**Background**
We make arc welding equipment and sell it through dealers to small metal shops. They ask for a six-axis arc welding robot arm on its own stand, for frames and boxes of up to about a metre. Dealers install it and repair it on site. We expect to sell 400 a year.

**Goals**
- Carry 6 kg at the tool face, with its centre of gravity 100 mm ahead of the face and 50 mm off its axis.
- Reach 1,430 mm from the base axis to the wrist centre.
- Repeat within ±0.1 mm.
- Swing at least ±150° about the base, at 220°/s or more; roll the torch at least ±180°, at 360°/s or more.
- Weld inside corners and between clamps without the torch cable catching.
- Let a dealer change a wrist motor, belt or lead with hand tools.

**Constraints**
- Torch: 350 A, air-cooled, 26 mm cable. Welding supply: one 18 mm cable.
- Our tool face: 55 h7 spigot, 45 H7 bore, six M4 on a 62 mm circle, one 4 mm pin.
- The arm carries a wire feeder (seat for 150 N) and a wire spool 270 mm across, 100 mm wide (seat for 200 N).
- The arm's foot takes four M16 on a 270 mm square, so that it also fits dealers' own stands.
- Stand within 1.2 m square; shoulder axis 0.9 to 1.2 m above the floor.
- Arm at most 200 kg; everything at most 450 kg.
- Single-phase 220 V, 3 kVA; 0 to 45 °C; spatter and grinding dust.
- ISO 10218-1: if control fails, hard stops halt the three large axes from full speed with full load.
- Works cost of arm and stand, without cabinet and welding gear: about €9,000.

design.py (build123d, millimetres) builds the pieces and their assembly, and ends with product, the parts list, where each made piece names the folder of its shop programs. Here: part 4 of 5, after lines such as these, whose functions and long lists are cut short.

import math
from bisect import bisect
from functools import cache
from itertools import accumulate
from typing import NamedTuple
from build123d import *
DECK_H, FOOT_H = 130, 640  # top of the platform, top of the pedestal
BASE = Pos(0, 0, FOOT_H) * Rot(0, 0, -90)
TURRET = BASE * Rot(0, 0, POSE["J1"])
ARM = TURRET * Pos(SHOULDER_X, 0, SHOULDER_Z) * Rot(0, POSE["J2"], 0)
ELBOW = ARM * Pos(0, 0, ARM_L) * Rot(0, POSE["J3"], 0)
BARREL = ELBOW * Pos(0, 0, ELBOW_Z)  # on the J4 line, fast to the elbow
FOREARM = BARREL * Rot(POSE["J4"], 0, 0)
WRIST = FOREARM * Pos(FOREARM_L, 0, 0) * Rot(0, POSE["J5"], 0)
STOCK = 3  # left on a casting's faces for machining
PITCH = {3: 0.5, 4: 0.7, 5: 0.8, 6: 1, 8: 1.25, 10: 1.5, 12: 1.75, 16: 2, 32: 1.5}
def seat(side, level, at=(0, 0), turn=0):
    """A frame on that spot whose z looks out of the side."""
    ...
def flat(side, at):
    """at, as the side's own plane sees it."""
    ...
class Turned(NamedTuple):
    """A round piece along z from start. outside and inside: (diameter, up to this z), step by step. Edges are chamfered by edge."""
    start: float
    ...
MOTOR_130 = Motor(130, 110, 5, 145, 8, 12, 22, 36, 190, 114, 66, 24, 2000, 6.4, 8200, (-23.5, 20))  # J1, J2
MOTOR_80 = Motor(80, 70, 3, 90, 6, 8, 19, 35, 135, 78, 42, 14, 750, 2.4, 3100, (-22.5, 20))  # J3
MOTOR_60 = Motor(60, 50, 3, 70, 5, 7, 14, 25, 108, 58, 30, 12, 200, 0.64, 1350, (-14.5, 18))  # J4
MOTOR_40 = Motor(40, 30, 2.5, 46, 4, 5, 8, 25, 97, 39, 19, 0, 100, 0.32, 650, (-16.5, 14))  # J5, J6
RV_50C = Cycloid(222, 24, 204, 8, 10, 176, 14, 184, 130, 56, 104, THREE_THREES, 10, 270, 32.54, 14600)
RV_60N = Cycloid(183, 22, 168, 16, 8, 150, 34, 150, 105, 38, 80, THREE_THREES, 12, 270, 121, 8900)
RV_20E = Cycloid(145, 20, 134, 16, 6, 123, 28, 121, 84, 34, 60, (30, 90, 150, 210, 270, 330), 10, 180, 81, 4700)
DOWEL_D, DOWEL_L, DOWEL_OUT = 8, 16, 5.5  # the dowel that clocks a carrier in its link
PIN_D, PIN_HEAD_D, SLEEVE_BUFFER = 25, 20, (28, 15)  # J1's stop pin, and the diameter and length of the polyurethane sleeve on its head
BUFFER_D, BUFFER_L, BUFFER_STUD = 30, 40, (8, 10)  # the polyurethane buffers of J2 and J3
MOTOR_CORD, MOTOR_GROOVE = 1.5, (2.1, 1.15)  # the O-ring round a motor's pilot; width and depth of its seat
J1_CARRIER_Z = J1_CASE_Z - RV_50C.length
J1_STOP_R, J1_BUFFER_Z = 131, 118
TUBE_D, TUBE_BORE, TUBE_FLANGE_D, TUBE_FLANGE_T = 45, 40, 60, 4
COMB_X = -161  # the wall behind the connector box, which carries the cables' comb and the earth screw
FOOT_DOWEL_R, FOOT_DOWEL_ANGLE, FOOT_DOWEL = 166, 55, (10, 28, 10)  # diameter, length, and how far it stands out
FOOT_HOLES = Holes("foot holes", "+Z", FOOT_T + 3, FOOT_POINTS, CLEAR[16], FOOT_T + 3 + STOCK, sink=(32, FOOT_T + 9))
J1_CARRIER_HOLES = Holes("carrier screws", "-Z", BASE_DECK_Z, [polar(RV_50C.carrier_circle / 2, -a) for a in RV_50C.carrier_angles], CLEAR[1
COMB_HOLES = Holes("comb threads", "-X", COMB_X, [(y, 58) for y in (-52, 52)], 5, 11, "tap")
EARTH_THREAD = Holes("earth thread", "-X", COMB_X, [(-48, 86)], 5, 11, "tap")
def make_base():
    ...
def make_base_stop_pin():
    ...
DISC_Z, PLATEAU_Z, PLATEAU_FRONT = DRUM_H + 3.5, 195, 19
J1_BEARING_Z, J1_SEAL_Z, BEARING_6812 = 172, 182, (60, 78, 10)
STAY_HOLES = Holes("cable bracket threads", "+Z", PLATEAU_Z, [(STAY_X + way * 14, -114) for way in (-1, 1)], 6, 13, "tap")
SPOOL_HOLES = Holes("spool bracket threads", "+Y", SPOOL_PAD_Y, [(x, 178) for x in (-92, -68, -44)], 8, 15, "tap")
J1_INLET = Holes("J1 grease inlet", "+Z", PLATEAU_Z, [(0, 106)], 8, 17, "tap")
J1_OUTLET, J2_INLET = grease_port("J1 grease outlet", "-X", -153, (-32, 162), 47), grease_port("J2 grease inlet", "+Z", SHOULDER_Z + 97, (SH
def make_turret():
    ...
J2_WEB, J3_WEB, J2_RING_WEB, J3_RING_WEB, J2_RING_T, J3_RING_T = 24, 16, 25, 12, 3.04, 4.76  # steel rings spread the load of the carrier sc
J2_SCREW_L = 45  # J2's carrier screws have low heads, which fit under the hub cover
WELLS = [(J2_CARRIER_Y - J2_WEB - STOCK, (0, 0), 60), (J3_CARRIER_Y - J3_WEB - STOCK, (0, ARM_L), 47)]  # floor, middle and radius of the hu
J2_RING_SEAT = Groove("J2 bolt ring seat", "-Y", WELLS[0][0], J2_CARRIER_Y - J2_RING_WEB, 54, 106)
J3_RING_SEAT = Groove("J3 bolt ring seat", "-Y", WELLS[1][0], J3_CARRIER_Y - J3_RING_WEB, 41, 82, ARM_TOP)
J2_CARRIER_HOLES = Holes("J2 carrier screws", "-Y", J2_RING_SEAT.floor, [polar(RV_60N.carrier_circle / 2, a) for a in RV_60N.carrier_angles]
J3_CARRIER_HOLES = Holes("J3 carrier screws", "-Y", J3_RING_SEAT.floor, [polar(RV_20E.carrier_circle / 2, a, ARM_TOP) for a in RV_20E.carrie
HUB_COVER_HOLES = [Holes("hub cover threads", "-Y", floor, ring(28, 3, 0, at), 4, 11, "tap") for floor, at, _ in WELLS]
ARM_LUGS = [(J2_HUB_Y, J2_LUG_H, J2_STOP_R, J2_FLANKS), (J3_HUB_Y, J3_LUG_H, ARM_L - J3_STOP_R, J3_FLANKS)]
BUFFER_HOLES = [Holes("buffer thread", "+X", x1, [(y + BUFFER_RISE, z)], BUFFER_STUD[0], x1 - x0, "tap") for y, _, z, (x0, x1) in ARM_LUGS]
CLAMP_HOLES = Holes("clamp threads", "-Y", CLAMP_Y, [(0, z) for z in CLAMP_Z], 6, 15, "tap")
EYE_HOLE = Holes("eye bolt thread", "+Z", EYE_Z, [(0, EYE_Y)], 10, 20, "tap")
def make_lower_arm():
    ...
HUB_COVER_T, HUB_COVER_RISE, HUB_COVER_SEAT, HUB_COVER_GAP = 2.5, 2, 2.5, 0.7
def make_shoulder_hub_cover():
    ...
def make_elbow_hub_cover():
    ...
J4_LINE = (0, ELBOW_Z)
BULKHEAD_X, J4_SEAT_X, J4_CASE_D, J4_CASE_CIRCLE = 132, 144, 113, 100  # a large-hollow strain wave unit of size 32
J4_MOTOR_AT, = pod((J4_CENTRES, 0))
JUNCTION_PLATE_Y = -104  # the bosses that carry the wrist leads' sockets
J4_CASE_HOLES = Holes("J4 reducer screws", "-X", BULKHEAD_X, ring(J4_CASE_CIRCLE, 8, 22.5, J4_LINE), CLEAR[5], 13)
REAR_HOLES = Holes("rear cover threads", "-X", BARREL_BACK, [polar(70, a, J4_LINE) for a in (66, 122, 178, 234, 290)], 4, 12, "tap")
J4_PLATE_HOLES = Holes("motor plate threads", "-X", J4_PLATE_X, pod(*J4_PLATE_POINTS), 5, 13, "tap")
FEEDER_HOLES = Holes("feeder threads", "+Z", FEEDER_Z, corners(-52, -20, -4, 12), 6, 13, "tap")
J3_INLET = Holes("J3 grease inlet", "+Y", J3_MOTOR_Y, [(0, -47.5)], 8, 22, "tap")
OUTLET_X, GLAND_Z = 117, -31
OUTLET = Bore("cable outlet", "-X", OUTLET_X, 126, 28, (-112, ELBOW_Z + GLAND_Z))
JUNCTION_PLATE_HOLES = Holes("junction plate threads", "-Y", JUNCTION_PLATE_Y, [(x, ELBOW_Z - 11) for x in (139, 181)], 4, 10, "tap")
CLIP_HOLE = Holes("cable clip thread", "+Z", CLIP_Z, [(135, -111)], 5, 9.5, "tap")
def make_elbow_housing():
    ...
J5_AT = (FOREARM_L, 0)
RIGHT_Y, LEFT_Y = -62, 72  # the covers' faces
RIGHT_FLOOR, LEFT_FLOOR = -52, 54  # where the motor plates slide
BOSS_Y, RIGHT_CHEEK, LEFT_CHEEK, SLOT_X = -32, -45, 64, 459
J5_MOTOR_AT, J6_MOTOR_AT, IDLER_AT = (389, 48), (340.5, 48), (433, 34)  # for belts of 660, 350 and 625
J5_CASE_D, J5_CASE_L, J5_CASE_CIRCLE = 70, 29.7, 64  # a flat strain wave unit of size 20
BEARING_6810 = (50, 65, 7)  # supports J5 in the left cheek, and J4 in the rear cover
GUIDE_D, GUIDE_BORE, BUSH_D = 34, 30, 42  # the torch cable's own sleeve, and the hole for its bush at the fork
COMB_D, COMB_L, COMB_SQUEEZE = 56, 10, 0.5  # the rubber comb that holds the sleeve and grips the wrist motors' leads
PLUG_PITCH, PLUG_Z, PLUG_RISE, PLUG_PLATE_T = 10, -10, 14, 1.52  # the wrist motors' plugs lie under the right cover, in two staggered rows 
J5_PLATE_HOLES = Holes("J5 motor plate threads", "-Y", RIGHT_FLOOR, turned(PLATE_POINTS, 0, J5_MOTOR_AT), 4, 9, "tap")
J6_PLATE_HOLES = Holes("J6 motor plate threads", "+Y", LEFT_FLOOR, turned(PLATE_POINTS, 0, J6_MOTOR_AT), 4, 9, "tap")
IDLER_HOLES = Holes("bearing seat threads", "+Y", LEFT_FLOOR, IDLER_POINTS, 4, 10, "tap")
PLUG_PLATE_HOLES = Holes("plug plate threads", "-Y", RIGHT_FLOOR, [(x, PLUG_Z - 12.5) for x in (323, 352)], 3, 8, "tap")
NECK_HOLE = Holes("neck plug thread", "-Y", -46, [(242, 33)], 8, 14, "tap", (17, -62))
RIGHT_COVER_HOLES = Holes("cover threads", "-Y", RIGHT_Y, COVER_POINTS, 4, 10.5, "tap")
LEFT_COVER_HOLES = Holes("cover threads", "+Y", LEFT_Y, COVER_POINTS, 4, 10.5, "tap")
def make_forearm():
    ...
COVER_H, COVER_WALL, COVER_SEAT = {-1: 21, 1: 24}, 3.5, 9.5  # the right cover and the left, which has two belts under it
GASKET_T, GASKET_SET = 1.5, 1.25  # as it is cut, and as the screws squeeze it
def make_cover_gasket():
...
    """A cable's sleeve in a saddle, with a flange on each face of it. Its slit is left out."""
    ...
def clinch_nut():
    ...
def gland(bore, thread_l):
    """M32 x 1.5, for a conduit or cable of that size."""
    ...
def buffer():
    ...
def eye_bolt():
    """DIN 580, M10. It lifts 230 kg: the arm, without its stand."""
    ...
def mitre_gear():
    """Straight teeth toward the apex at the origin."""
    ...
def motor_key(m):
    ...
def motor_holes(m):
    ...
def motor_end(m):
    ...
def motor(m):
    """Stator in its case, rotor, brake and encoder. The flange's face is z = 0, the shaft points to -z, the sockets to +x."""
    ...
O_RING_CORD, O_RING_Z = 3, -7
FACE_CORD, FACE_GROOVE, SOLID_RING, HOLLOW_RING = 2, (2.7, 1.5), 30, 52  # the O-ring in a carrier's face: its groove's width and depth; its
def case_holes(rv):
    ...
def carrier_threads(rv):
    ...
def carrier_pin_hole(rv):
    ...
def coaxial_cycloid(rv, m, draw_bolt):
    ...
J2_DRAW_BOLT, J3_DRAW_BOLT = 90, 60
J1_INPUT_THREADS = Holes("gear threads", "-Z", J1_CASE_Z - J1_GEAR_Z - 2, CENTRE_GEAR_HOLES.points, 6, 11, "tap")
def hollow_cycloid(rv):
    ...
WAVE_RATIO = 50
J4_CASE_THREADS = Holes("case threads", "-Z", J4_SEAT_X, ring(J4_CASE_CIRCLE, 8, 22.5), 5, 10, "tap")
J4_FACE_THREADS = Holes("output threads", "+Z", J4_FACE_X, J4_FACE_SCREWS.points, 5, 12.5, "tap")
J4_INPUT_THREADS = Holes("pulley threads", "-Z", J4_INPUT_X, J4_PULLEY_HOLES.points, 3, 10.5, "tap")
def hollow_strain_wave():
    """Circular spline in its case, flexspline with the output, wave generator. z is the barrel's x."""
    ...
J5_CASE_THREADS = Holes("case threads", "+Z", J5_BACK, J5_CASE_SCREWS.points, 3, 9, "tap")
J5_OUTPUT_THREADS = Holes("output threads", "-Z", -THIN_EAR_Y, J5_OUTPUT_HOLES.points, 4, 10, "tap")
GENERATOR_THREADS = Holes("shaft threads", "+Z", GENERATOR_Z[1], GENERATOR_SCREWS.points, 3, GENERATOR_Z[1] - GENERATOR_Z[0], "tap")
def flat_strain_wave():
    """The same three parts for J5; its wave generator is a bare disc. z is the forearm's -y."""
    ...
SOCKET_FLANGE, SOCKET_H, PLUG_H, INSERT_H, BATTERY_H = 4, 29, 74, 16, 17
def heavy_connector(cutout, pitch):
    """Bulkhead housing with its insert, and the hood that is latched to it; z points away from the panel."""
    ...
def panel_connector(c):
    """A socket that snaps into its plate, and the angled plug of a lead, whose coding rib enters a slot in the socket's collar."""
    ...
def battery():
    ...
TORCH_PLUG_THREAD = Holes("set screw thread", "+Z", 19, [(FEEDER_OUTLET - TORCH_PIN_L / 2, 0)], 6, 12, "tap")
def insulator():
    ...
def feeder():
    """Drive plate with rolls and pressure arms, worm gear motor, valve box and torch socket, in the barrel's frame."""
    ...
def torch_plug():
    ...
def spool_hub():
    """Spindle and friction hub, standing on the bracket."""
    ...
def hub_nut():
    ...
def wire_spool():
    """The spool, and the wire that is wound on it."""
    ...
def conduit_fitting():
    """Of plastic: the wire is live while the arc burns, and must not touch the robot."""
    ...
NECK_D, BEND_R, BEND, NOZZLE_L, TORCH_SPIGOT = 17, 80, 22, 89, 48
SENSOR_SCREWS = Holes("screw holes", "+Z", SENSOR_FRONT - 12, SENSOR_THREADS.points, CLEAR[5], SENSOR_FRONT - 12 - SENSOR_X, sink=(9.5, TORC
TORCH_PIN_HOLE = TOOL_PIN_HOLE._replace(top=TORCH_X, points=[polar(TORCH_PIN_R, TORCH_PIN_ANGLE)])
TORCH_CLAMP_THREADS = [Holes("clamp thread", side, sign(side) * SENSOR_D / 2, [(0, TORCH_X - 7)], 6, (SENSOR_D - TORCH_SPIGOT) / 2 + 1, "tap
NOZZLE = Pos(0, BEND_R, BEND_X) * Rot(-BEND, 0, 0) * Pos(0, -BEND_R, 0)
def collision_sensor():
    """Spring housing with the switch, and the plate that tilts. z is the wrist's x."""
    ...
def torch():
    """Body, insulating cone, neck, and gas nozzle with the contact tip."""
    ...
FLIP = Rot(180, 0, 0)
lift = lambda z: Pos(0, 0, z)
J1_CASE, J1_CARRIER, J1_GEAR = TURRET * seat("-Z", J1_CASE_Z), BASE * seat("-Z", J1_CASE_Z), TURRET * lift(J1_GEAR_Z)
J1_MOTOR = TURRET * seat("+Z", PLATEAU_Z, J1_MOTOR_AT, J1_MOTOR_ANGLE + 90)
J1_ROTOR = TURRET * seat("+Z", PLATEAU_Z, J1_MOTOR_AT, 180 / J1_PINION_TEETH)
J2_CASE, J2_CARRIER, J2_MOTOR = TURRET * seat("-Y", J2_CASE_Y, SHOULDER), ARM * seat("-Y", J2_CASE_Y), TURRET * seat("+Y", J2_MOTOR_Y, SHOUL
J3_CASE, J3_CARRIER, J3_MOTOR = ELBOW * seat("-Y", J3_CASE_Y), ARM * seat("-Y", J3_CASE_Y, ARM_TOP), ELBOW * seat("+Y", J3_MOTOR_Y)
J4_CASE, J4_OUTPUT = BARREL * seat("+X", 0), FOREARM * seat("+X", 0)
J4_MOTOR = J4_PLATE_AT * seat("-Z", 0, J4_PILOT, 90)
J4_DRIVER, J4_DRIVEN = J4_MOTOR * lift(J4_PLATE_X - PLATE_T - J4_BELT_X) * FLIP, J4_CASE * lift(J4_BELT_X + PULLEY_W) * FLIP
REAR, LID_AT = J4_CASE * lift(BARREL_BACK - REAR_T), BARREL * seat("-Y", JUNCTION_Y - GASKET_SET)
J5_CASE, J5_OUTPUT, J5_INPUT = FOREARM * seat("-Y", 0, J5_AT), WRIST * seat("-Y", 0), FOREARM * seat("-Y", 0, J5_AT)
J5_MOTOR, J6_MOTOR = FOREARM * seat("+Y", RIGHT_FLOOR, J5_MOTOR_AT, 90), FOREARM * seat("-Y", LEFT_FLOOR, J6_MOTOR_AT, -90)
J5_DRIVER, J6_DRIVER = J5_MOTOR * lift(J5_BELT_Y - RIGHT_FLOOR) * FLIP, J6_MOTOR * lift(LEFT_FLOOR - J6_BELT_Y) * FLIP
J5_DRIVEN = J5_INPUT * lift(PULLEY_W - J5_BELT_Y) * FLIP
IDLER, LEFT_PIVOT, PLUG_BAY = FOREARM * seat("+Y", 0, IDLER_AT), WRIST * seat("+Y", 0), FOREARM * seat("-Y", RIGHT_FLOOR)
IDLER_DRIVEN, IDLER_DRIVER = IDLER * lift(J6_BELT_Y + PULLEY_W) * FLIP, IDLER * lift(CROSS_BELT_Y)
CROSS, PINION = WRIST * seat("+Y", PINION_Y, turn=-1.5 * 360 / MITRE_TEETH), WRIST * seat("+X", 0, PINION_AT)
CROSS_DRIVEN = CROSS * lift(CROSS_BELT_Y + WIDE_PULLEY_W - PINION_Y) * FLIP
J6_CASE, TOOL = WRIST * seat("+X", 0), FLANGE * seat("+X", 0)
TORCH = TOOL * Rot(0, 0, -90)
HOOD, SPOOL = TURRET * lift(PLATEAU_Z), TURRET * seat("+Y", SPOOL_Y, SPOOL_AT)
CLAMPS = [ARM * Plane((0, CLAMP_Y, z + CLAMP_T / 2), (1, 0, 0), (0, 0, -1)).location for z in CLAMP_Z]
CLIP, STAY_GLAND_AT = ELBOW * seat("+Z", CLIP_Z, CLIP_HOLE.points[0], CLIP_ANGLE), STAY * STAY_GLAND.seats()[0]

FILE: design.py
HOOD_SIDE, JUNCTION_BAY = HOOD * seat("-Y", HOOD_SIDE_Y, HOOD_OUTLET.at) * Rot(-HOOD_LEAN, 0, 0), ELBOW * seat("-Y", JUNCTION_PLATE_Y)
RAILS = [Pos(0, DECK_Y, UNDER_DECK - RAIL_W / 2) * Rot(0, 0, a) * seat("+X", -RAIL_L / 2, (RAIL_OFFSET, 0)) for a in range(0, 360, 90)]
BEAMS = [seat("+Y", DECK_Y - RAIL_L / 2, (way * BEAM_PITCH / 2, BEAM_Z)) for way in (-1, 1)]
CROSS_BEAMS = [seat("+X", k * BEAM_PITCH - RAIL_L / 2, (0, BEAM_Z)) for k in range(3)]
COLUMN_GROMMET = lift(DECK_H) * seat("+Y", CABLE_ENTRY.top, CABLE_ENTRY.at)
SHAFT_BEARINGS = [*(IDLER * lift(y) for y in (IDLER_Y, IDLER_FLANGE_Y - SMALL_W)), J5_CASE * lift(J5_BEARING_Z)]
PINION_BEARINGS = [PINION * lift(x) for x in (SLEEVE_X[0], SPACER_X[1])]
BUFFERS = [ARM * seat(side, x, holes.points[0]) for holes, (*_, flanks) in zip(BUFFER_HOLES, ARM_LUGS) for side, x in zip(("-X", "+X"), flanks)]
J2_RING, J3_RING = (ARM * seat("-Y", groove.floor, groove.at) for groove in (J2_RING_SEAT, J3_RING_SEAT))
COMB_AT, INLET = BASE * seat("+X", COMB_X - COMB_T), GUIDE * INLET_HOLE.seats()[0]
LININGS = [[place * Pos(x, d / 2 + LINING - PINCH / 2) for place in CLAMPS] for x, d in CLAMPED]
GREASE_PLUG, CARRIER_DOWEL, TOOL_DOWEL = "ISO4026 M8x10", f"ISO2338 {DOWEL_D}x{DOWEL_L}", f"ISO2338 {TOOL_DOWEL_D}x{TOOL_DOWEL_L}"


def on(frame, holes, rise=0):
    return [frame * place for place in holes.seats(rise)]


def set_screw(frame, p, length):
    """Its tip is on the shaft, across from the key."""
    return [frame * seat("-X", -p.bore[0][0] / 2 - length, p.set_screw.points[0])]


def driven_home(frame, holes):
    return on(frame, holes, -holes.depth)


# Screws and dowels. name: designation, the body that it belongs to, its places
# Screws are set with medium thread lock and plugs with sealant; the earth screw goes in dry, on a ring terminal and a toothed washer that are left out
SCREWS = {
    "Foot bolt": ("ISO4762 M16x45", "base", on(BASE, FOOT_HOLES, 3)),
    "Foot dowel": ("ISO2338 {}x{}".format(*FOOT_DOWEL), "base", on(lift(FOOT_H - TOP_T), TOP_PLATE.drilled[1], FOOT_DOWEL[2] - FOOT_DOWEL[1])),
    "J1 dowel": (CARRIER_DOWEL, "base", driven_home(J1_CARRIER, carrier_pin_hole(RV_50C))),
    "Comb screw": ("ISO4762 M5x16", "base", on(BASE, COMB_HOLES, COMB_T)),
    "Earth screw": ("ISO4762 M5x8", "base", on(BASE, EARTH_THREAD)),
    "Box screw": ("ISO4762 M4x10", "base", on(BOX, LIP_HOLES)),
    "Socket screw": ("ISO4762 M4x10", "base", on(BOX, SOCKET_HOLES, SOCKET_FLANGE)),
    "Board screw": ("ISO4762 M3x8", "base", [BOX * seat("+Z", BOARD_Z + BOARD_T, p) for p in STANDOFF_HOLES.points]),
    "Battery screw": ("ISO7380 M4x10", "base", on(DOOR, BATTERY_HOLES)),
    "Door screw": ("ISO7380 M4x8", "base", on(DOOR, DOOR_HOLES)),
    "J1 carrier screw": ("ISO4762 M10x30", "base", on(BASE, J1_CARRIER_HOLES)),
    "J1 inlet plug": (GREASE_PLUG, "turret", on(TURRET, J1_INLET)),
    "J1 outlet plug": (GREASE_PLUG, "turret", on(TURRET, J1_OUTLET[1], -3)),
    "J2 inlet plug": (GREASE_PLUG, "turret", on(TURRET, J2_INLET[1], -1.5)),
    "J1 case screw": ("ISO4762 M10x40", "turret", on(J1_CASE, case_holes(RV_50C))),
    "Centre gear screw": ("ISO4762 M6x16", "J1 input", on(J1_GEAR, CENTRE_GEAR_HOLES)),
    "Pinion end screw": ("ISO7380 M8x16", "J1 rotor", on(J1_ROTOR, motor_end(MOTOR_130), 3.2)),
    "J1 motor screw": ("ISO4762 M8x25", "turret", on(J1_MOTOR, motor_holes(MOTOR_130))),
    "Hood screw": ("ISO4762 M5x14", "turret", on(HOOD, HOOD_SCREWS)),
    "Cable bracket screw": ("ISO4762 M6x16", "turret", on(TURRET, STAY_HOLES, BRACKET_T)),
    "Spool bracket screw": ("ISO4762 M8x20", "turret", on(TURRET, SPOOL_HOLES, SPOOL_T)),
    "Guide screw": ("ISO4762 M6x14", "turret", [GUIDE * seat("-Z", 0, GUIDE_PIN)]),
    "J2 case screw": ("ISO4762 M8x35", "turret", on(J2_CASE, case_holes(RV_60N))),
    "J2 motor screw": ("ISO4762 M8x25", "turret", on(J2_MOTOR, motor_holes(MOTOR_130))),
    "J2 draw bolt": (f"ISO4762 M8x{J2_DRAW_BOLT}", "J2 rotor", on(J2_MOTOR, motor_end(MOTOR_130), J2_DRAW_BOLT - 15)),
    "J3 draw bolt": (f"ISO4762 M8x{J3_DRAW_BOLT}", "J3 rotor", on(J3_MOTOR, motor_end(MOTOR_80), J3_DRAW_BOLT - 15)),
    "J2 carrier screw": (f"DIN7984 M12x{J2_SCREW_L} 10.9 low head socket cap screw", "lower arm", on(ARM, J2_CARRIER_HOLES, J2_RING_T)),
    "J3 carrier screw": ("ISO4762 M10x30", "lower arm", on(ARM, J3_CARRIER_HOLES, J3_RING_T)),
    "J2 dowel": (CARRIER_DOWEL, "lower arm", driven_home(J2_CARRIER, carrier_pin_hole(RV_60N))),
    "J3 dowel": (CARRIER_DOWEL, "lower arm", driven_home(J3_CARRIER, carrier_pin_hole(RV_20E))),
    "Hub cover screw": ("ISO4762 M4x12", "lower arm", [place for holes in HUB_COVER_HOLES for place in on(ARM, holes, HUB_COVER_SEAT)]),
    "Grease plug": (GREASE_PLUG, "lower arm", [ARM * seat("-Y", floor + STOCK, at) for floor, at, _ in WELLS]),
    "Arm clamp screw": ("ISO4762 M6x45", "lower arm", on(ARM, CLAMP_HOLES, CLAMP_H)),
    "J3 case screw": ("ISO4762 M6x30", "elbow", on(J3_CASE, case_holes(RV_20E))),
    "J3 inlet plug": (GREASE_PLUG, "elbow", on(ELBOW, J3_INLET)),
    "J3 motor screw": ("ISO4762 M6x20", "elbow", on(J3_MOTOR, motor_holes(MOTOR_80))),
    "J4 case screw": ("ISO4762 M5x20", "elbow", on(ELBOW, J4_CASE_HOLES)),
    "J4 motor screw": ("ISO4762 M5x12", "elbow", on(J4_MOTOR, motor_holes(MOTOR_60), 1)),
    "J4 plate screw": ("ISO4762 M5x16", "elbow", on(ELBOW, J4_PLATE_HOLES, PLATE_T)),
    "Tension screw": ("ISO4762 M4x16", "elbow", [J4_PLATE_AT * seat("+X", 16, J4_JACK_HOLE.points[0])]),
    "Rear cover screw": ("ISO4762 M4x20", "elbow", on(ELBOW, REAR_HOLES, REAR_T)),
    "Lid screw": ("ISO4762 M4x16", "elbow", on(LID_AT, LID_SCREWS)),
    "Junction plate screw": ("ISO4762 M4x10", "elbow", on(ELBOW, JUNCTION_PLATE_HOLES, PLUG_PLATE_T)),
    "Clip screw": ("ISO4762 M5x10", "elbow", on(ELBOW, CLIP_HOLE, CLIP_T)),
    "Insulator screw": ("ISO7380 M6x14", "elbow", on(FEEDER_BRACKET_AT, FEEDER_FOOT)),
    "Feeder screw": ("ISO4762 M6x16", "elbow", on(FEEDER_BRACKET_AT, FEEDER_SCREWS)),
    "Torch plug screw": ("ISO4026 M6x10", "elbow", on(BARREL, TORCH_PLUG_THREAD, -1)),
    "J4 pulley screw": ("ISO4762 M3x35", "J4 input", on(J4_DRIVEN, J4_PULLEY_HOLES)),
    "J4 set screw": ("ISO4026 M3x12", "J4 rotor", set_screw(J4_DRIVER, PULLEY_30, 12)),
    "J4 flange screw": ("ISO4762 M5x20", "forearm", on(J4_OUTPUT, J4_FACE_SCREWS)),
    "J4 output screw": ("ISO4762 M5x25", "forearm", [J4_OUTPUT * seat("-Z", J4_FACE_X, p) for p in J4_FLANGE_HOLES.points]),
    "Neck plug": ("ISO7380 M8x10", "forearm", on(FOREARM, NECK_HOLE)),
    "Plug plate screw": ("ISO4762 M3x8", "forearm", on(FOREARM, PLUG_PLATE_HOLES, PLUG_PLATE_T)),
    "J5 case screw": ("ISO4762 M3x10", "forearm", on(J5_CASE, J5_CASE_SCREWS)),
    "J5 cap screw": ("ISO4762 M3x10", "forearm", on(J5_CASE, J5_CAP_SCREWS)),
    "Wave generator screw": ("ISO7380 M3x8", "J5 input", on(J5_INPUT, GENERATOR_SCREWS)),
    "J5 motor screw": ("ISO4762 M4x10", "forearm", on(J5_MOTOR, motor_holes(MOTOR_40))),
    "J6 motor screw": ("ISO4762 M4x10", "forearm", on(J6_MOTOR, motor_holes(MOTOR_40))),
    "J5 plate screw": ("ISO4762 M4x12", "forearm", on(FOREARM, J5_PLATE_HOLES, PLATE_T)),
    "J6 plate screw": ("ISO4762 M4x12", "forearm", on(FOREARM, J6_PLATE_HOLES, PLATE_T)),
    "Idler seat screw": ("ISO4762 M4x12", "forearm", on(FOREARM, IDLER_HOLES, IDLER_FLANGE_Y - LEFT_FLOOR)),
    "Right cover screw": ("ISO4762 M4x20", "forearm", on(FOREARM, RIGHT_COVER_HOLES, COVER_SEAT + GASKET_SET)),
    "Left cover screw": ("ISO4762 M4x20", "forearm", on(FOREARM, LEFT_COVER_HOLES, COVER_SEAT + GASKET_SET)),
    "J5 motor set screw": ("ISO4026 M3x4", "J5 rotor", set_screw(J5_DRIVER, PULLEY_14, 4)),
    "J5 input set screw": ("ISO4026 M3x10", "J5 input", set_screw(J5_DRIVEN, PULLEY_22, 10)),
    "J6 motor set screw": ("ISO4026 M3x4", "J6 rotor", set_screw(J6_DRIVER, PULLEY_14, 4)),
    "Idler hub set screw": ("ISO4026 M3x6", "J6 idler", set_screw(IDLER_DRIVEN, IDLER_PULLEY, 6)),
    "Idler set screw": ("ISO4026 M3x6", "J6 idler", set_screw(IDLER_DRIVER, PULLEY_18, 6)),
    "Cross shaft set screw": ("ISO4026 M3x12", "J6 cross shaft", set_screw(CROSS_DRIVEN, PULLEY_40, 12)),
    "Cross shaft end screw": ("ISO7380 M4x8", "J6 cross shaft", on(CROSS, END_THREAD, 1.2)),
    "Pinion shaft end screw": ("ISO7380 M4x8", "J6 pinion", on(PINION, END_THREAD, 1.2)),
    "J5 output screw": ("ISO4762 M4x16", "wrist", on(WRIST, J5_OUTPUT_HOLES)),
    "Trunnion screw": ("ISO4762 M3x16", "wrist", on(LEFT_PIVOT, TRUNNION_SCREWS)),

    "Sleeve set screw": ("ISO4026 M4x12", "wrist", [WRIST * seat("+Z", SLEEVE_FLAT_Y + 12, p) for p in SLEEVE_HOLES.points]),
    "J6 inlet plug": ("ISO4026 M6x6", "wrist", on(WRIST, J6_INLET, -1.5)),
    "Retainer screw": ("ISO4762 M4x20", "wrist", on(J6_CASE, RETAINER_SCREWS)),
    "J6 gear screw": ("ISO4762 M3x20", "flange", on(TOOL, J6_GEAR_HOLES)),
    "Adapter screw": ("ISO4762 M4x16", "flange", on(TOOL, ADAPTER_SCREWS)),
    "Sensor screw": ("ISO4762 M5x45", "flange", on(TOOL, SENSOR_SCREWS)),
    "Flange dowel": (TOOL_DOWEL, "flange", driven_home(TOOL, TOOL_PIN_HOLE)),
    "Sensor dowel": (TOOL_DOWEL, "flange", driven_home(TOOL, SENSOR_PIN_HOLE)),
    "Torch dowel": (TOOL_DOWEL, "flange", driven_home(TOOL, TORCH_PIN_HOLE)),
    "Torch clamp screw": ("ISO4026 M6x16", "flange", [place for holes in TORCH_CLAMP_THREADS for place in on(TOOL, holes, -1)]),
}


def screws(name):
    return [place * screw(SCREWS[name][0]) for place in SCREWS[name][2]]


if __name__ == "__main__":
    pad, foot, rail, clamp, cover_gasket = make_anchor_pad(), make_platform_foot(), make_platform_rail(), make_cable_clamp(), make_cover_gasket()
    beam, cross_beam, wrist_plate, pulley_14, mitre = make_platform_beam(), make_cross_beam(), make_wrist_motor_plate(), pulley(PULLEY_14), mitre_gear()
    main_stator, main_rotor, main_brake, main_encoder = motor(MOTOR_130)
    j3_stator, j3_rotor, j3_brake, j3_encoder = motor(MOTOR_80)
    j4_stator, j4_rotor, j4_brake, j4_encoder = motor(MOTOR_60)
    wrist_stator, wrist_rotor, wrist_brake, wrist_encoder = motor(MOTOR_40)
    j1_case, j1_carrier, j1_input = hollow_cycloid(RV_50C)
    j2_case, j2_carrier, j2_input = coaxial_cycloid(RV_60N, MOTOR_130, J2_DRAW_BOLT)
    j3_case, j3_carrier, j3_input = coaxial_cycloid(RV_20E, MOTOR_80, J3_DRAW_BOLT)
    j4_spline, j4_flexspline, j4_generator = hollow_strain_wave()
    j5_spline, j5_flexspline, j5_generator = flat_strain_wave()
    gear_inner, gear_outer = floating_bearing(*BEARING_6812)
    support_inner, support_outer = floating_bearing(*BEARING_6810)
    cross_inner, cross_outer = bearing(*BEARING_3000)
    pinion_inner, pinion_outer = bearing(*BEARING_6900)
    small_inner, small_outer = bearing(*BEARING_6800)
    pilot_inner, pilot_outer = bearing(*BEARING_688)
    roller_inner, roller_outer = bearing(*J6_BEARING)
    (power_socket, power_plug), (signal_socket, signal_plug) = (heavy_connector(*size) for size in SOCKET_SIZES)
    panel = {name: panel_connector(c) for name, c in {**MOTOR_CONNECTORS, **JUNCTION_CONNECTORS}.items()}
    feeder_drive, feeder_motor, valve_box, torch_socket = feeder()
    spindle, hub = spool_hub()
    spool, wire = wire_spool()
    sensor_housing, sensor_plate = collision_sensor()
    torch_body, torch_cone, torch_neck, nozzle = torch()
    main_key, wrist_key, mitre_key = key(MOTOR_130.shaft, motor_key(MOTOR_130)), key(MOTOR_40.shaft, motor_key(MOTOR_40)), key(JOURNAL, MITRE_KEY)
    arm_buffer, door_nut, shim, motor_washer = buffer(), clinch_nut(), bush(JOURNAL + 0.1, 16, SHIM), bush(5.3, 10, 1)
    harness_lining, weld_lining = (lining(d) for _, d in CLAMPED)
    anchor_cap = round_piece(Turned(-10, [(ACCESS_D + 1, 0)], [(ACCESS_D - 7, -4), (0, 0)], 1))
    foot_washer, end_washer, standoff, nut_m4, post = bush(17, 30, 3), bush(4.3, 12, 1), bush(3, 4.2, BOARD_Z), nut(4), insulator()
    conduit_gland, main_ring, carrier_ring = gland(HARNESS_D, 10), o_ring(MOTOR_130.pilot, MOTOR_CORD), o_ring(SOLID_RING, FACE_CORD)
    assembly = Compound(children=[
        Pos(0, DECK_Y, UNDER_DECK) * make_deck(),  # Deck-1
        *[Pos(*p, PAD_T) * foot for p in POST_POINTS],  # Platform foot
        *[Pos(*p) * pad for p in POST_POINTS],  # Anchor pad
        *[Pos(*p, DECK_H) * anchor_cap for p in POST_POINTS],  # Anchor cap
        *[place * rail for place in RAILS],  # Platform rail
        *[place * beam for place in BEAMS],  # Platform beam
        *[place * cross_beam for place in CROSS_BEAMS],  # Cross beam
        lift(DECK_H) * make_pedestal_column(),  # Pedestal column-1
        COLUMN_GROMMET * grommet(CABLE_ENTRY.d, [((0, 0), WELD_CABLE_D)], COLUMN_WALL),  # Column grommet-1
        lift(FOOT_H - TOP_T) * make_pedestal_plate(),  # Pedestal plate-1
        BASE * make_base(),  # Base-1
        *[place * foot_washer for place in on(BASE, FOOT_HOLES)],  # Foot washer
        BASE * Pos(-J1_STOP_R, 0) * make_base_stop_pin(),  # Base stop pin-1
        BASE * Pos(-J1_STOP_R, 0, J1_BUFFER_Z) * bush(PIN_HEAD_D - 0.5, *SLEEVE_BUFFER),  # Stop buffer-1
        BASE * lift(J1_CARRIER_Z - TUBE_FLANGE_T) * make_cable_tube(),  # Cable tube-1
        COMB_AT * make_cable_comb(),  # Cable comb-1
        BOX * make_connector_box(),  # Connector box-1
        BOX * lift(BOX_DEEP - (GASKET_T - GASKET_SET) / 2) * make_box_gasket(),  # Box gasket-1
        BOX * seat("-Z", 0, SOCKETS[0]) * power_socket,  # Power socket-1
        BOX * seat("-Z", 0, SOCKETS[0]) * power_plug,  # Power plug-1
        BOX * seat("-Z", 0, SOCKETS[1]) * signal_socket,  # Encoder socket-1
        BOX * seat("-Z", 0, SOCKETS[1]) * signal_plug,  # Encoder plug-1
        *[BOX * seat("+Z", BOX_T, p) * nut_m4 for p in SOCKET_HOLES.points],  # Socket nut
        *[BOX * Pos(*p) * standoff for p in STANDOFF_HOLES.points],  # Board standoff
        BOX * Pos(*BOARD_AT, BOARD_Z) * make_encoder_board(),  # Encoder board-1
        *[BOX * seat("+X", BOX_T - BOX_W / 2, p) * door_nut for p in CLINCH_HOLES.points],  # Door nut
        DOOR * lift(-(GASKET_T + GASKET_SET) / 2) * make_door_gasket(),  # Door gasket-1
        DOOR * make_battery_door(),  # Battery door-1
        DOOR * FLIP * battery(),  # Encoder battery-1
        BOX * seat("+Y", -BOX_H / 2, EARTH_HOLE.points[0]) * round_piece(Turned(0, [(5, 12)])),  # Earth stud-1
        BOX * seat("+Y", BOX_T - BOX_H / 2, EARTH_HOLE.points[0]) * nut(5),  # Earth nut-1
        J1_CARRIER * j1_carrier,  # J1 reducer carrier-1
        J1_CASE * j1_case,  # J1 reducer case-1
        J1_CASE * j1_input,  # J1 reducer input-1
        J1_CASE * lift(O_RING_Z) * o_ring(RV_50C.spigot - 5, O_RING_CORD),  # J1 O-ring-1
        J1_CARRIER * lift(RV_50C.length - FACE_GROOVE[1] / 2) * o_ring(HOLLOW_RING, FACE_CORD),  # Tube O-ring-1
        J1_GEAR * make_centre_gear(),  # Centre gear-1
        TURRET * lift(J1_BEARING_Z) * gear_inner,  # Centre bearing inner ring-1
        TURRET * lift(J1_BEARING_Z) * gear_outer,  # Centre bearing outer ring-1
        TURRET * seat("-Z", J1_SEAL_Z + 1 + OIL_SEAL[2]) * oil_seal(*OIL_SEAL),  # Tube seal-1
        TURRET * make_turret(),  # Turret-1
        *[place * lift(-MOTOR_GROOVE[1] / 2) * main_ring for place in (J1_MOTOR, J2_MOTOR)],  # Main motor O-ring
        *[place * main_stator for place in (J1_MOTOR, J2_MOTOR)],  # Main motor stator
        *[place * main_rotor for place in (J1_ROTOR, J2_MOTOR)],  # Main motor rotor
        *[place * main_brake for place in (J1_MOTOR, J2_MOTOR)],  # Main motor brake
        *[place * main_encoder for place in (J1_MOTOR, J2_MOTOR)],  # Main motor encoder
        *[place * main_key for place in (J1_ROTOR, J2_MOTOR)],  # Main motor key
        J1_ROTOR * lift(J1_PINION_Z - PLATEAU_Z) * make_j1_pinion(),  # J1 pinion-1
        J1_ROTOR * seat("-Z", J1_PINION_Z + J1_WASHER_SEAT - PLATEAU_Z) * bush(9, 28, 3),  # Pinion washer-1
        HOOD * make_turret_hood(),  # Turret hood-1
        *[place * conduit_gland for place in (*on(HOOD, HOOD_GLAND), *on(LID_AT, LID_GLAND))],  # Conduit gland
        HOOD * seat("+Z", HOOD_H, HOOD_GROMMET.at) * grommet(HOOD_GROMMET.d, HOOD_LEADS.values()),  # Grommet-1
        HOOD_SIDE * grommet(HOOD_OUTLET.d, [((0, 0), WELD_CABLE_D)]),  # Welding cable grommet-1
        ELBOW * seat("-X", OUTLET_X, OUTLET.at) * grommet(OUTLET.d, [(flat("-X", at), d) for at, d in ELBOW_LEADS]),  # Junction grommet-1
        STAY * make_cable_bracket(),  # Cable bracket-1
        STAY_GLAND_AT * gland(WELD_CABLE_D, 14),  # Welding cable gland-1
        STAY_GLAND_AT * seat("-Z", -BRACKET_T) * nut(32),  # Gland nut-1
        CLIP * cable_clip(),  # Cable clip-1
        *[place * clamp for place in CLAMPS],  # Cable clamp
        *[place * harness_lining for place in LININGS[0]],  # Harness lining
        *[place * weld_lining for place in LININGS[1]],  # Welding cable lining
        TURRET * seat("-Y", SPOOL_Y) * make_spool_bracket(),  # Spool bracket-1
        GUIDE * make_wire_guide(),  # Wire guide-1
        INLET * conduit_fitting(),  # Conduit fitting-1
        INLET * seat("-Z", -BRACKET_T) * nut(12),  # Fitting nut-1
        SPOOL * spindle,  # Spool spindle-1
        SPOOL * seat("-Z", -SPOOL_T - BRACKET_T) * nut(12),  # Spindle nut-1
        SPOOL * hub,  # Spool hub-1
        SPOOL * hub_nut(),  # Hub nut-1
        SPOOL * spool,  # Spool-1
        SPOOL * wire,  # Welding wire-1
        J2_CASE * j2_case,  # J2 reducer case-1
        J2_CARRIER * j2_carrier,  # J2 reducer carrier-1
        J2_MOTOR * j2_input,  # J2 reducer input-1
        J2_CASE * lift(O_RING_Z) * o_ring(RV_60N.spigot - 5, O_RING_CORD),  # J2 O-ring-1
        ARM * make_lower_arm(),  # Lower arm-1
        *[place * lift(rv.length - FACE_GROOVE[1] / 2) * carrier_ring for place, rv in ((J2_CARRIER, RV_60N), (J3_CARRIER, RV_20E))],  # Carrier O-ring
        J2_RING * make_bolt_ring(),  # Bolt ring-1
        J3_RING * make_j3_bolt_ring(),  # J3 bolt ring-1
        *[place * arm_buffer for place in BUFFERS],  # Arm buffer
        ARM * make_shoulder_hub_cover(),  # Shoulder hub cover-1
        ARM * make_elbow_hub_cover(),  # Elbow hub cover-1
        ARM * EYE_HOLE.seats()[0] * eye_bolt(),  # Eye bolt-1
        J3_CASE * j3_case,  # J3 reducer case-1
        J3_CARRIER * j3_carrier,  # J3 reducer carrier-1
        J3_MOTOR * j3_input,  # J3 reducer input-1
        J3_CASE * lift(O_RING_Z) * o_ring(RV_20E.spigot - 5, O_RING_CORD),  # J3 O-ring-1
        ELBOW * make_elbow_housing(),  # Elbow housing-1
        J3_MOTOR * lift(-MOTOR_GROOVE[1] / 2) * o_ring(MOTOR_80.pilot, MOTOR_CORD),  # J3 motor O-ring-1
        J3_MOTOR * j3_stator,  # J3 motor stator-1
        J3_MOTOR * j3_rotor,  # J3 motor rotor-1
        J3_MOTOR * j3_brake,  # J3 motor brake-1
        J3_MOTOR * j3_encoder,  # J3 motor encoder-1
        J3_MOTOR * key(MOTOR_80.shaft, motor_key(MOTOR_80)),  # J3 motor key-1
        JUNCTION_BAY * make_junction_plate(),  # Junction plate-1
        JUNCTION_BAY * Pos(*JUNCTION_CONNECTORS["Wrist power"].at) * panel["Wrist power"][0],  # Wrist power socket-1
        JUNCTION_BAY * Pos(*JUNCTION_CONNECTORS["Wrist power"].at) * panel["Wrist power"][1],  # Wrist power plug-1
        JUNCTION_BAY * Pos(*JUNCTION_CONNECTORS["Wrist encoder"].at) * panel["Wrist encoder"][0],  # Wrist encoder socket-1
        JUNCTION_BAY * Pos(*JUNCTION_CONNECTORS["Wrist encoder"].at) * panel["Wrist encoder"][1],  # Wrist encoder plug-1
        LID_AT * make_junction_lid(),  # Junction lid-1
        LID_AT * lift(-(GASKET_T + GASKET_SET) / 2) * make_lid_gasket(),  # Lid gasket-1
        J4_CASE * j4_spline,  # J4 circular spline-1
        J4_OUTPUT * j4_flexspline,  # J4 flexspline-1
        J4_CASE * j4_generator,  # J4 wave generator-1
        J4_OUTPUT * make_j4_hollow_shaft(),  # J4 hollow shaft-1
        J4_OUTPUT * lift(J4_FRONT) * make_lead_comb(),  # Lead comb-1
        J4_OUTPUT * make_guide_sleeve(),  # Guide sleeve-1
        J4_OUTPUT * round_piece(Turned(SLOT_X - 11, [(BUSH_D + 1, SLOT_X - 1), (50, GUIDE_X[1])], [(GUIDE_D - COMB_SQUEEZE, GUIDE_X[1])], 0.6)),  # Guide bush-1
        J4_PLATE_AT * make_j4_motor_plate(),  # J4 motor plate-1
        J4_PLATE_AT * J4_JACK_HOLE.seats()[0] * nut_m4,  # Tension lock nut-1
        J4_MOTOR * j4_stator,  # J4 motor stator-1
        J4_MOTOR * j4_rotor,  # J4 motor rotor-1
        J4_MOTOR * j4_brake,  # J4 motor brake-1
        J4_MOTOR * j4_encoder,  # J4 motor encoder-1
        J4_MOTOR * key(MOTOR_60.shaft, motor_key(MOTOR_60)),  # J4 motor key-1
        *[place * motor_washer for place in on(J4_MOTOR, motor_holes(MOTOR_60))],  # J4 motor washer
        J4_DRIVER * pulley(PULLEY_30),  # Pulley 30-1
        J4_DRIVEN * make_j4_pulley(),  # J4 pulley-1
        ELBOW * seat("+X", J4_BELT_X + BELT_PLAY / 2) * belt(J4_MOTOR_AT, PULLEY_30, J4_LINE, J4_PULLEY),  # J4 belt-1
        REAR * make_rear_cover(),  # Rear cover-1
        *[place * post for place in on(ELBOW, FEEDER_HOLES)],  # Insulator
        FEEDER_BRACKET_AT * make_feeder_bracket(),  # Feeder bracket-1
        BARREL * feeder_drive,  # Wire feeder-1
        BARREL * feeder_motor,  # Feeder motor-1
        BARREL * valve_box,  # Gas valve box-1
        BARREL * torch_socket,  # Torch socket-1
        J4_CASE * torch_plug(),  # Torch plug-1
        FOREARM * make_forearm(),  # Forearm-1
        FOREARM * Pos(0, RIGHT_Y - GASKET_SET, 0) * make_right_cover(),  # Right cover-1
        FOREARM * Pos(0, LEFT_Y + GASKET_SET, 0) * make_left_cover(),  # Left cover-1
        *[FOREARM * seat("-Y", y + (GASKET_T - GASKET_SET) / 2) * cover_gasket for y in (RIGHT_Y, LEFT_Y + GASKET_SET)],  # Cover gasket
        PLUG_BAY * make_plug_plate(),  # Plug plate-1
        PLUG_BAY * Pos(*MOTOR_CONNECTORS["J5 power"].at) * panel["J5 power"][0],  # J5 power socket-1
        PLUG_BAY * Pos(*MOTOR_CONNECTORS["J5 power"].at) * panel["J5 power"][1],  # J5 power plug-1
        PLUG_BAY * Pos(*MOTOR_CONNECTORS["J5 encoder"].at) * panel["J5 encoder"][0],  # J5 encoder socket-1
        PLUG_BAY * Pos(*MOTOR_CONNECTORS["J5 encoder"].at) * panel["J5 encoder"][1],  # J5 encoder plug-1
        PLUG_BAY * Pos(*MOTOR_CONNECTORS["J6 power"].at) * panel["J6 power"][0],  # J6 power socket-1
        PLUG_BAY * Pos(*MOTOR_CONNECTORS["J6 power"].at) * panel["J6 power"][1],  # J6 power plug-1
        PLUG_BAY * Pos(*MOTOR_CONNECTORS["J6 encoder"].at) * panel["J6 encoder"][0],  # J6 encoder socket-1
        PLUG_BAY * Pos(*MOTOR_CONNECTORS["J6 encoder"].at) * panel["J6 encoder"][1],  # J6 encoder plug-1
        *[FOREARM * seat("-Y", y, at) * wrist_plate for y, at in ((RIGHT_FLOOR, J5_MOTOR_AT), (LEFT_FLOOR + PLATE_T, J6_MOTOR_AT))],  # Wrist motor plate
        *[place * wrist_stator for place in (J5_MOTOR, J6_MOTOR)],  # Wrist motor stator
        *[place * wrist_rotor for place in (J5_MOTOR, J6_MOTOR)],  # Wrist motor rotor
        *[place * wrist_brake for place in (J5_MOTOR, J6_MOTOR)],  # Wrist motor brake
        *[place * wrist_encoder for place in (J5_MOTOR, J6_MOTOR)],  # Wrist motor encoder
        *[place * wrist_key for place in (J5_MOTOR, J6_MOTOR)],  # Wrist motor key
        *[place * pulley_14 for place in (J5_DRIVER, J6_DRIVER)],  # Pulley 14
        IDLER_DRIVER * pulley(PULLEY_18),  # Pulley 18-1
        J5_DRIVEN * pulley(PULLEY_22),  # Pulley 22-1
        FOREARM * seat("-Y", J5_BELT_Y - BELT_PLAY / 2) * belt(J5_MOTOR_AT, PULLEY_14, J5_AT, PULLEY_22),  # J5 belt-1
        J5_CASE * j5_spline,  # J5 circular spline-1
        J5_OUTPUT * j5_flexspline,  # J5 flexspline-1
        J5_INPUT * j5_generator,  # J5 wave generator-1
        J5_CASE * make_j5_cap(),  # J5 cap-1
        J5_INPUT * make_j5_input_shaft(),  # J5 input shaft-1
        J5_INPUT * lift(J5_PILOT_Z) * pilot_inner,  # Pilot bearing inner ring-1
        J5_OUTPUT * lift(J5_PILOT_Z) * pilot_outer,  # Pilot bearing outer ring-1
        J5_INPUT * key(8, J5_INPUT_KEY),  # J5 input key-1
        IDLER * make_idler_seat(),  # Idler seat-1
        IDLER * make_idler_shaft(),  # Idler shaft-1
        IDLER * make_idler_spacer(),  # Idler spacer-1
        IDLER * key(JOURNAL, IDLER_KEYS[0]),  # Idler hub key-1
        IDLER * key(8, IDLER_KEYS[1]),  # Idler end key-1
        IDLER_DRIVEN * make_idler_pulley(),  # Idler pulley-1
        FOREARM * seat("-Y", J6_BELT_Y + PULLEY_W - BELT_PLAY / 2) * belt(J6_MOTOR_AT, PULLEY_14, IDLER_AT, IDLER_PULLEY),  # J6 first belt-1
        FOREARM * seat("-Y", CROSS_BELT_Y + WIDE_PULLEY_W - BELT_PLAY / 2) * belt(IDLER_AT, PULLEY_18, J5_AT, PULLEY_40),  # J6 second belt-1
        *[place * small_inner for place in SHAFT_BEARINGS],  # Shaft bearing inner ring
        *[place * small_outer for place in SHAFT_BEARINGS],  # Shaft bearing outer ring
        LEFT_PIVOT * make_trunnion(),  # Trunnion-1
        *[place * support_inner for place in (LEFT_PIVOT * lift(SUPPORT_Y), J4_OUTPUT * lift(J4_SUPPORT_X))],  # Support bearing inner ring
        *[place * support_outer for place in (FOREARM * seat("+Y", SUPPORT_Y, J5_AT), J4_CASE * lift(J4_SUPPORT_X))],  # Support bearing outer ring
        CROSS * make_cross_shaft(),  # Cross shaft-1
        LEFT_PIVOT * lift(CROSS_BEARING_Y) * cross_inner,  # Cross bearing inner ring-1
        LEFT_PIVOT * lift(CROSS_BEARING_Y) * cross_outer,  # Cross bearing outer ring-1
        CROSS * key(JOURNAL, CROSS_KEY),  # Cross shaft key-1

        CROSS_DRIVEN * pulley(PULLEY_40),  # Pulley 40-1
        *[place * mitre for place in (CROSS, PINION)],  # Mitre gear
        *[place * mitre_key for place in (CROSS, PINION)],  # Mitre key
        *[place * lift(MITRE_HUB) * shim for place in (CROSS, PINION)],  # Mitre shim
        *[place * seat("-Z", MITRE_TOE) * end_washer for place in (CROSS, PINION)],  # Mitre washer
        WRIST * make_wrist_body(),  # Wrist body-1
        PINION * make_pinion_shaft(),  # Pinion shaft-1
        PINION * make_pinion_sleeve(),  # Pinion sleeve-1
        PINION * make_pinion_spacer(),  # Pinion spacer-1
        *[place * pinion_inner for place in PINION_BEARINGS],  # Pinion bearing inner ring
        *[place * pinion_outer for place in PINION_BEARINGS],  # Pinion bearing outer ring
        PINION * lift(EAR_TOP) * sealing_cap(MITRE_ROOM_D),  # Ear cap-1
        WRIST * seat("+Y", EAR_GAP - 1) * sealing_cap(TRUNNION_PILOT),  # Gear room cap-1
        J6_CASE * make_wrist_liner(),  # Wrist liner-1
        TOOL * lift(J6_BEARING_X + 4.25) * o_ring(LINER_D - 0.5, LINER_CORD),  # Liner O-ring-1
        TOOL * make_j6_gear(),  # J6 gear-1
        TOOL * lift(J6_BEARING_X) * roller_inner,  # Flange bearing inner ring-1
        TOOL * lift(J6_BEARING_X) * roller_outer,  # Flange bearing outer ring-1
        TOOL * make_tool_flange(),  # Tool flange-1
        J6_CASE * make_bearing_retainer(),  # Bearing retainer-1
        J6_CASE * seat("-Z", RETAINER_FRONT) * oil_seal(*FLANGE_SEAL),  # Flange seal-1
        TOOL * make_torch_adapter(),  # Torch adapter-1
        TOOL * sensor_housing,  # Collision sensor-1
        TOOL * sensor_plate,  # Sensor plate-1
        TORCH * torch_body,  # Torch body-1
        TORCH * torch_cone,  # Torch cone-1
        TORCH * torch_neck,  # Torch neck-1
        TORCH * NOZZLE * nozzle,  # Gas nozzle-1
        *screws("Foot bolt"),  # Foot bolt
        *screws("Foot dowel"),  # Foot dowel
        *screws("J1 dowel"),  # J1 dowel
        *screws("Comb screw"),  # Comb screw
        *screws("Earth screw"),  # Earth screw
        *screws("Box screw"),  # Box screw
        *screws("Socket screw"),  # Socket screw
        *screws("Board screw"),  # Board screw
        *screws("Battery screw"),  # Battery screw
        *screws("Door screw"),  # Door screw
        *screws("J1 carrier screw"),  # J1 carrier screw
        *screws("J1 inlet plug"),  # J1 inlet plug
        *screws("J1 outlet plug"),  # J1 outlet plug
        *screws("J2 inlet plug"),  # J2 inlet plug
        *screws("J1 case screw"),  # J1 case screw
        *screws("Centre gear screw"),  # Centre gear screw
        *screws("Pinion end screw"),  # Pinion end screw
        *screws("J1 motor screw"),  # J1 motor screw
        *screws("Hood screw"),  # Hood screw
        *screws("Cable bracket screw"),  # Cable bracket screw
        *screws("Spool bracket screw"),  # Spool bracket screw
        *screws("Guide screw"),  # Guide screw
        *screws("J2 case screw"),  # J2 case screw
        *screws("J2 motor screw"),  # J2 motor screw
        *screws("J2 draw bolt"),  # J2 draw bolt
        *screws("J3 draw bolt"),  # J3 draw bolt
        *screws("J2 carrier screw"),  # J2 carrier screw
        *screws("J3 carrier screw"),  # J3 carrier screw
        *screws("J2 dowel"),  # J2 dowel
        *screws("J3 dowel"),  # J3 dowel
        *screws("Hub cover screw"),  # Hub cover screw
        *screws("Grease plug"),  # Grease plug
        *screws("Arm clamp screw"),  # Arm clamp screw
        *screws("J3 case screw"),  # J3 case screw
        *screws("J3 inlet plug"),  # J3 inlet plug
        *screws("J3 motor screw"),  # J3 motor screw
        *screws("J4 case screw"),  # J4 case screw
        *screws("J4 motor screw"),  # J4 motor screw
        *screws("J4 plate screw"),  # J4 plate screw
        *screws("Tension screw"),  # Tension screw
        *screws("Rear cover screw"),  # Rear cover screw
        *screws("Lid screw"),  # Lid screw
        *screws("Junction plate screw"),  # Junction plate screw
        *screws("Clip screw"),  # Clip screw
        *screws("Insulator screw"),  # Insulator screw
        *screws("Feeder screw"),  # Feeder screw
        *screws("Torch plug screw"),  # Torch plug screw
        *screws("J4 pulley screw"),  # J4 pulley screw
        *screws("J4 set screw"),  # J4 set screw
        *screws("J4 output screw"),  # J4 output screw
        *screws("J4 flange screw"),  # J4 flange screw
        *screws("Neck plug"),  # Neck plug
        *screws("Plug plate screw"),  # Plug plate screw
        *screws("J5 case screw"),  # J5 case screw
        *screws("J5 cap screw"),  # J5 cap screw
        *screws("Wave generator screw"),  # Wave generator screw
        *screws("J5 motor screw"),  # J5 motor screw
        *screws("J6 motor screw"),  # J6 motor screw
        *screws("J5 plate screw"),  # J5 plate screw
        *screws("J6 plate screw"),  # J6 plate screw
        *screws("Idler seat screw"),  # Idler seat screw
        *screws("Trunnion screw"),  # Trunnion screw
        *screws("Right cover screw"),  # Right cover screw
        *screws("Left cover screw"),  # Left cover screw
        *screws("J5 motor set screw"),  # J5 motor set screw
        *screws("J5 input set screw"),  # J5 input set screw
        *screws("J6 motor set screw"),  # J6 motor set screw
        *screws("Idler hub set screw"),  # Idler hub set screw
        *screws("Idler set screw"),  # Idler set screw
        *screws("Cross shaft set screw"),  # Cross shaft set screw
        *screws("Cross shaft end screw"),  # Cross shaft end screw
        *screws("Pinion shaft end screw"),  # Pinion shaft end screw
        *screws("J5 output screw"),  # J5 output screw
        *screws("Sleeve set screw"),  # Sleeve set screw
        *screws("J6 inlet plug"),  # J6 inlet plug
        *screws("Retainer screw"),  # Retainer screw
        *screws("J6 gear screw"),  # J6 gear screw
        *screws("Adapter screw"),  # Adapter screw
        *screws("Sensor screw"),  # Sensor screw
        *screws("Flange dowel"),  # Flange dowel
        *screws("Sensor dowel"),  # Sensor dowel
        *screws("Torch dowel"),  # Torch dowel
        *screws("Torch clamp screw"),  # Torch clamp screw
    ])

    # ------------------------------------------------------------ the product
    def point(frame, *p):
        return [round(v, 3) for v in (frame * Pos(*(p or (0, 0, 0)))).position]

    def way(frame, *v):
        return [round(c, 5) for c in ((frame * Pos(*(v or (0, 0, 1)))).position - frame.position).normalized()]

    def copies(*names):
        """Copies by name; a piece's name alone is its first copy, a screw's name all of them."""
        counts = lambda name: range(1, len(SCREWS[name][2]) + 1) if name in SCREWS else [1]
        return [c for name in names for c in ([name] if name[-1].isdigit() and "-" in name[-3:] else [f"{name}-{k}" for k in counts(name)])]

    def each(name, *numbers):
        return [f"{name}-{k}" for k in numbers]

    def made(material, finish, *names, **words):
        return {name: {"folder": name.lower().replace(" ", "_"), "material": material, "finish": finish, **words} for name in names}

    def bought(name, material, finish, grams=None, threads=None):
        return {"bought": name, "material": material, "finish": finish, **({"grams": round(grams)} if grams else {}), **({"threads": threads} if threads else {})}

    def thread(male, d, start, end, pitch=None):
        return [{"male": male, "d": d, "pitch": pitch or PITCH[d], "from": [0, 0, start], "to": [0, 0, end]}]

    def motor_pieces(prefix, m, cap="black plastic"):
        name = f"AC servo motor {m.watts} W, 220 V, {m.torque} N m, 3000 rpm (4500 at most), {m.square} flange, with key, oil seal, 24 V brake of {1.25 * m.torque:.1f} N m and 17-bit absolute encoder"
        return {f"{prefix} motor stator": bought(name, "steel", "black paint", 0.6 * m.grams), f"{prefix} motor brake": bought(name, "steel", "black paint", 0.16 * m.grams),
                f"{prefix} motor rotor": bought(name, "steel", "steel", 0.2 * m.grams, motor_end(m).threads if m.shaft >= MOTOR_80.shaft else None),
                f"{prefix} motor encoder": bought(name, "PBT-GF30", cap, 0.04 * m.grams)}

    def cycloid_pieces(joint, size, rv, input_threads=None):
        name = f"cycloidal reducer {size}, {rv.ratio}:1, with main bearings and oil seal"
        return {f"{joint} reducer case": bought(name, "steel", WHITE, 0.45 * rv.grams), f"{joint} reducer input": bought(name, "steel", "steel", 0.03 * rv.grams, input_threads),
                f"{joint} reducer carrier": bought(name, "steel", "steel", 0.52 * rv.grams, carrier_threads(rv).threads),
                f"{joint} O-ring": {"bought": f"ORING {rv.spigot - 5}x{O_RING_CORD}", "material": "rubber NBR"}}

    def wave_pieces(joint, size, grams, *threads):
        name = f"strain wave reducer {size}, {WAVE_RATIO}:1, with crossed roller bearing and seals"
        return {f"{joint} {part}": bought(name, "steel", "steel", share * grams, t) for part, share, t in zip(("circular spline", "flexspline", "wave generator"), (0.5, 0.34, 0.16), threads)}

    def rings(prefix, name, grams=None):
        return {f"{prefix} bearing {part} ring": bought(name, "bearing steel 100Cr6", "steel", grams and share * grams) for part, share in (("inner", 0.35), ("outer", 0.65))}

    WHITE, BLACK = "white paint", "black paint"
    POWER_CONNECTOR = "heavy-duty connector 10 B, 42 poles of 10 A and earth, 250 V, pins on the robot, IP65"
    SIGNAL_CONNECTOR = "heavy-duty connector 6 B, 24 poles, EMC hood with screen clamp, sockets on the robot, IP65"
    FEEDER = "robot MIG feeder unit, 4 rolls, 24 V 80 W motor, with gas valve"
    HUB, WIRE = "wire spool hub with friction brake", "spool of welding wire ER70S-6, 1.2 mm, 15 kg"
    SENSOR, GUN = "hollow collision sensor with springs and 24 V switch", f"robot MIG torch 350 A, air-cooled, {BEND} degree neck"
    PIECES = {
        **made("mild steel S235", BLACK, "Deck", "Anchor pad", "Platform foot", "Platform rail", "Platform beam", "Cross beam", "Pedestal column", "Pedestal plate", "Feeder bracket"),
        **made("cast iron", WHITE, "Base"), **made("ductile iron", WHITE, "Turret"),
        # The aluminium castings are heat-treated to T6 before they are milled; the alloy is listed without its temper
        **made("aluminium A356", WHITE, "Turret hood", "Lower arm", "Elbow housing", "Forearm", "Right cover", "Left cover"),
        **made("aluminium A356", BLACK, "Wrist body"),
        **made("steel DC01", WHITE, "Connector box", "Battery door"), **made("steel DC01", "zinc steel", "Plug plate", "Junction plate"), **made("mild steel S235", WHITE, "Cable bracket", "Spool bracket", "J4 motor plate"),
        **made("mild steel S235", "zinc steel", "Wrist motor plate"), **made("structural steel S355", "zinc steel", "Bolt ring", "J3 bolt ring", "Base stop pin"), **made("mild steel S235", "#dcc39a paint", "Wire guide"),
        **made("PA6-GF30", "white plastic", "Shoulder hub cover", "Elbow hub cover"),
        **made("rubber NBR", "black rubber", "Box gasket", "Lid gasket", "Door gasket", "Cover gasket", "Lead comb"), **made("FR4", "green", "Encoder board"),
        # The gears are hobbed from tempered bar and nitrided, which hardens the flanks without a quench; their seats are ground last
        **made("alloy steel 42CrMo4", "steel", "Centre gear", "J1 pinion", "Pinion shaft", "J6 gear"),
        **made("steel C45", "blackened steel", "Cable tube", "J4 hollow shaft", "J5 cap", "Idler seat", "Idler spacer", "Pinion sleeve", "Pinion spacer"),
        **made("alloy steel 42CrMo4", "steel", "J5 input shaft", "Idler shaft", "Cross shaft", "Trunnion", "Tool flange"),
        **made("aluminium 6061-T6", "aluminium", "Cable clamp", "Torch adapter", "Idler pulley", "J4 pulley"),
        **made("aluminium 6061-T6", WHITE, "Rear cover", "Junction lid"), **made("aluminium 6061-T6", BLACK, "Bearing retainer"),
        **made("acetal (POM)", "black plastic", "Wrist liner", "Cable comb", "Guide sleeve"),
        **motor_pieces("Main", MOTOR_130, "#c8391f plastic"), **motor_pieces("J3", MOTOR_80), **motor_pieces("J4", MOTOR_60), **motor_pieces("Wrist", MOTOR_40),
        **cycloid_pieces("J1", "RV-50C, hollow", RV_50C, J1_INPUT_THREADS.threads), **cycloid_pieces("J2", "RV-60N", RV_60N), **cycloid_pieces("J3", "RV-20E", RV_20E),
        **wave_pieces("J4", f"size 32, large hollow shaft, {J4_INPUT_BORE} bore, {J4_CASE_D} across", 2200, J4_CASE_THREADS.threads, J4_FACE_THREADS.threads, J4_INPUT_THREADS.threads),
        **wave_pieces("J5", f"size 20, flat, {J5_CASE_D} across and {J5_CASE_L} long", 650, J5_CASE_THREADS.threads, J5_OUTPUT_THREADS.threads, GENERATOR_THREADS.threads),
        **rings("Centre", "ball bearing 6812, 60 x 78 x 10", 105), **rings("Flange", "slim crossed roller bearing, 60 x 76 x 8", 90),
        **rings("Shaft", "BEARING 6800, sealed 2RS"), **rings("Pinion", "BEARING 6900"), **rings("Support", "sealed ball bearing 6810-2RS, 50 x 65 x 7", 52),
        **rings("Pilot", "sealed ball bearing 688-2RS, 8 x 16 x 5", 4), **rings("Cross", "sealed double row angular contact ball bearing 3000-2RS, 10 x 26 x 12", 25),
        **{f"{name} belt": bought(f"toothed belt HTD {length}-5M-{wide}", "rubber CR", "black rubber") for name, length, wide in (
            ("J4", 395, BELT_W), ("J5", 660, BELT_W), ("J6 first", 350, BELT_W), ("J6 second", 625, WIDE_BELT_W))},
        **{f"Pulley {p.teeth}": bought(f"timing pulley HTD 5M, {p.teeth} teeth, for a belt of {p.w - BELT_PLAY:g}, one flange, bore {p.bore[0][0]} H7 with keyway and M3 thread", metal, metal, None, p.set_screw.threads)
           for p, metal in ((PULLEY_14, "steel"), (PULLEY_18, "steel"), (PULLEY_22, "aluminium"), (PULLEY_30, "aluminium"), (PULLEY_40, "steel"))},
        "Mitre gear": bought(f"mitre gear module {MITRE_MODULE}, {MITRE_TEETH} teeth, hardened and lapped in pairs, bore 10 with keyway", "steel", "blackened steel"),
        "Mitre shim": bought("precision shim 10 x 16 x 0.5, picked in steps of 0.01", "steel", "steel"),
        **{f"{name} key": bought(f"parallel key DIN 6885 {size}", "steel C45", "steel") for name, size in (
            ("Main motor", "6x6x20"), ("J3 motor", "6x6x20"), ("J4 motor", "5x5x18"), ("Wrist motor", "3x3x14"), ("Idler end", "3x3x12"), ("Cross shaft", "3x3x12"),
            *((name, "3x3x10") for name in ("J5 input", "Idler hub", "Mitre")))},
        **{name: bought("oil seal {} x {} x {}".format(*size), "rubber NBR", "black rubber") for name, size in (("Tube seal", OIL_SEAL), ("Flange seal", FLANGE_SEAL))},
        **{name: bought(f"sealing cap {d} x 4", "rubber NBR", "black rubber") for name, d in (("Ear cap", MITRE_ROOM_D), ("Gear room cap", TRUNNION_PILOT))},
        **{name: bought(f"slit cable sleeve {d} x {d + 2 * LINING}, flanged for a saddle of {CLAMP_T}", "rubber NBR", "black rubber") for name, d in (("Harness lining", HARNESS_D), ("Welding cable lining", WELD_CABLE_D))},
        "Guide bush": bought(f"flanged cable bush for a {BUSH_D} hole, {GUIDE_D - COMB_SQUEEZE} bore", "rubber NBR", "black rubber"), "Anchor cap": bought("flush blanking plug for a 40 hole", "rubber NBR", "black rubber"),
        **{f"{name} O-ring": {"bought": f"ORING {bore:g}x{cord:g}", "material": "rubber NBR"} for name, bore, cord in (
            ("Main motor", MOTOR_130.pilot, MOTOR_CORD), ("J3 motor", MOTOR_80.pilot, MOTOR_CORD), ("Tube", HOLLOW_RING, FACE_CORD), ("Carrier", SOLID_RING, FACE_CORD), ("Liner", LINER_D - 0.5, LINER_CORD))},
        "Stop buffer": bought("polyurethane sleeve {} x {} x {}, 90 Shore A".format(PIN_HEAD_D - 0.5, *SLEEVE_BUFFER), "TPU", "black rubber"),
        "Arm buffer": bought(f"polyurethane buffer {BUFFER_D} x {BUFFER_L}, 90 Shore A, with steel stud M8 x 10", "TPU", "#ddd5c6 plastic", 45, thread(True, 8, 0, -BUFFER_STUD[1])),
        "Eye bolt": bought("eye bolt DIN 580 M10", "steel", "zinc steel", None, thread(True, 10, 0, -17)),
        "Foot washer": {"bought": "ISO7089 M16"}, "J4 motor washer": {"bought": "ISO7089 M5"}, "Pinion washer": bought("washer DIN 440 M8, 9 x 28 x 3", "steel", "zinc steel"),
        "Mitre washer": bought("washer ISO 7093 M4, 4.3 x 12 x 1", "steel", "zinc steel"),
        "Socket nut": {"bought": "ISO4032 M4"}, "Tension lock nut": {"bought": "ISO4032 M4"}, "Earth nut": {"bought": "ISO4032 M5"}, "Spindle nut": {"bought": "ISO4032 M12"},
        "Fitting nut": {"bought": "ISO4032 M12"}, "Door nut": {"bought": "CLINCH M4"},
        "Board standoff": {"bought": f"STANDOFF M3x{BOARD_Z}"}, "Earth stud": {"bought": "STUD M5x12"},
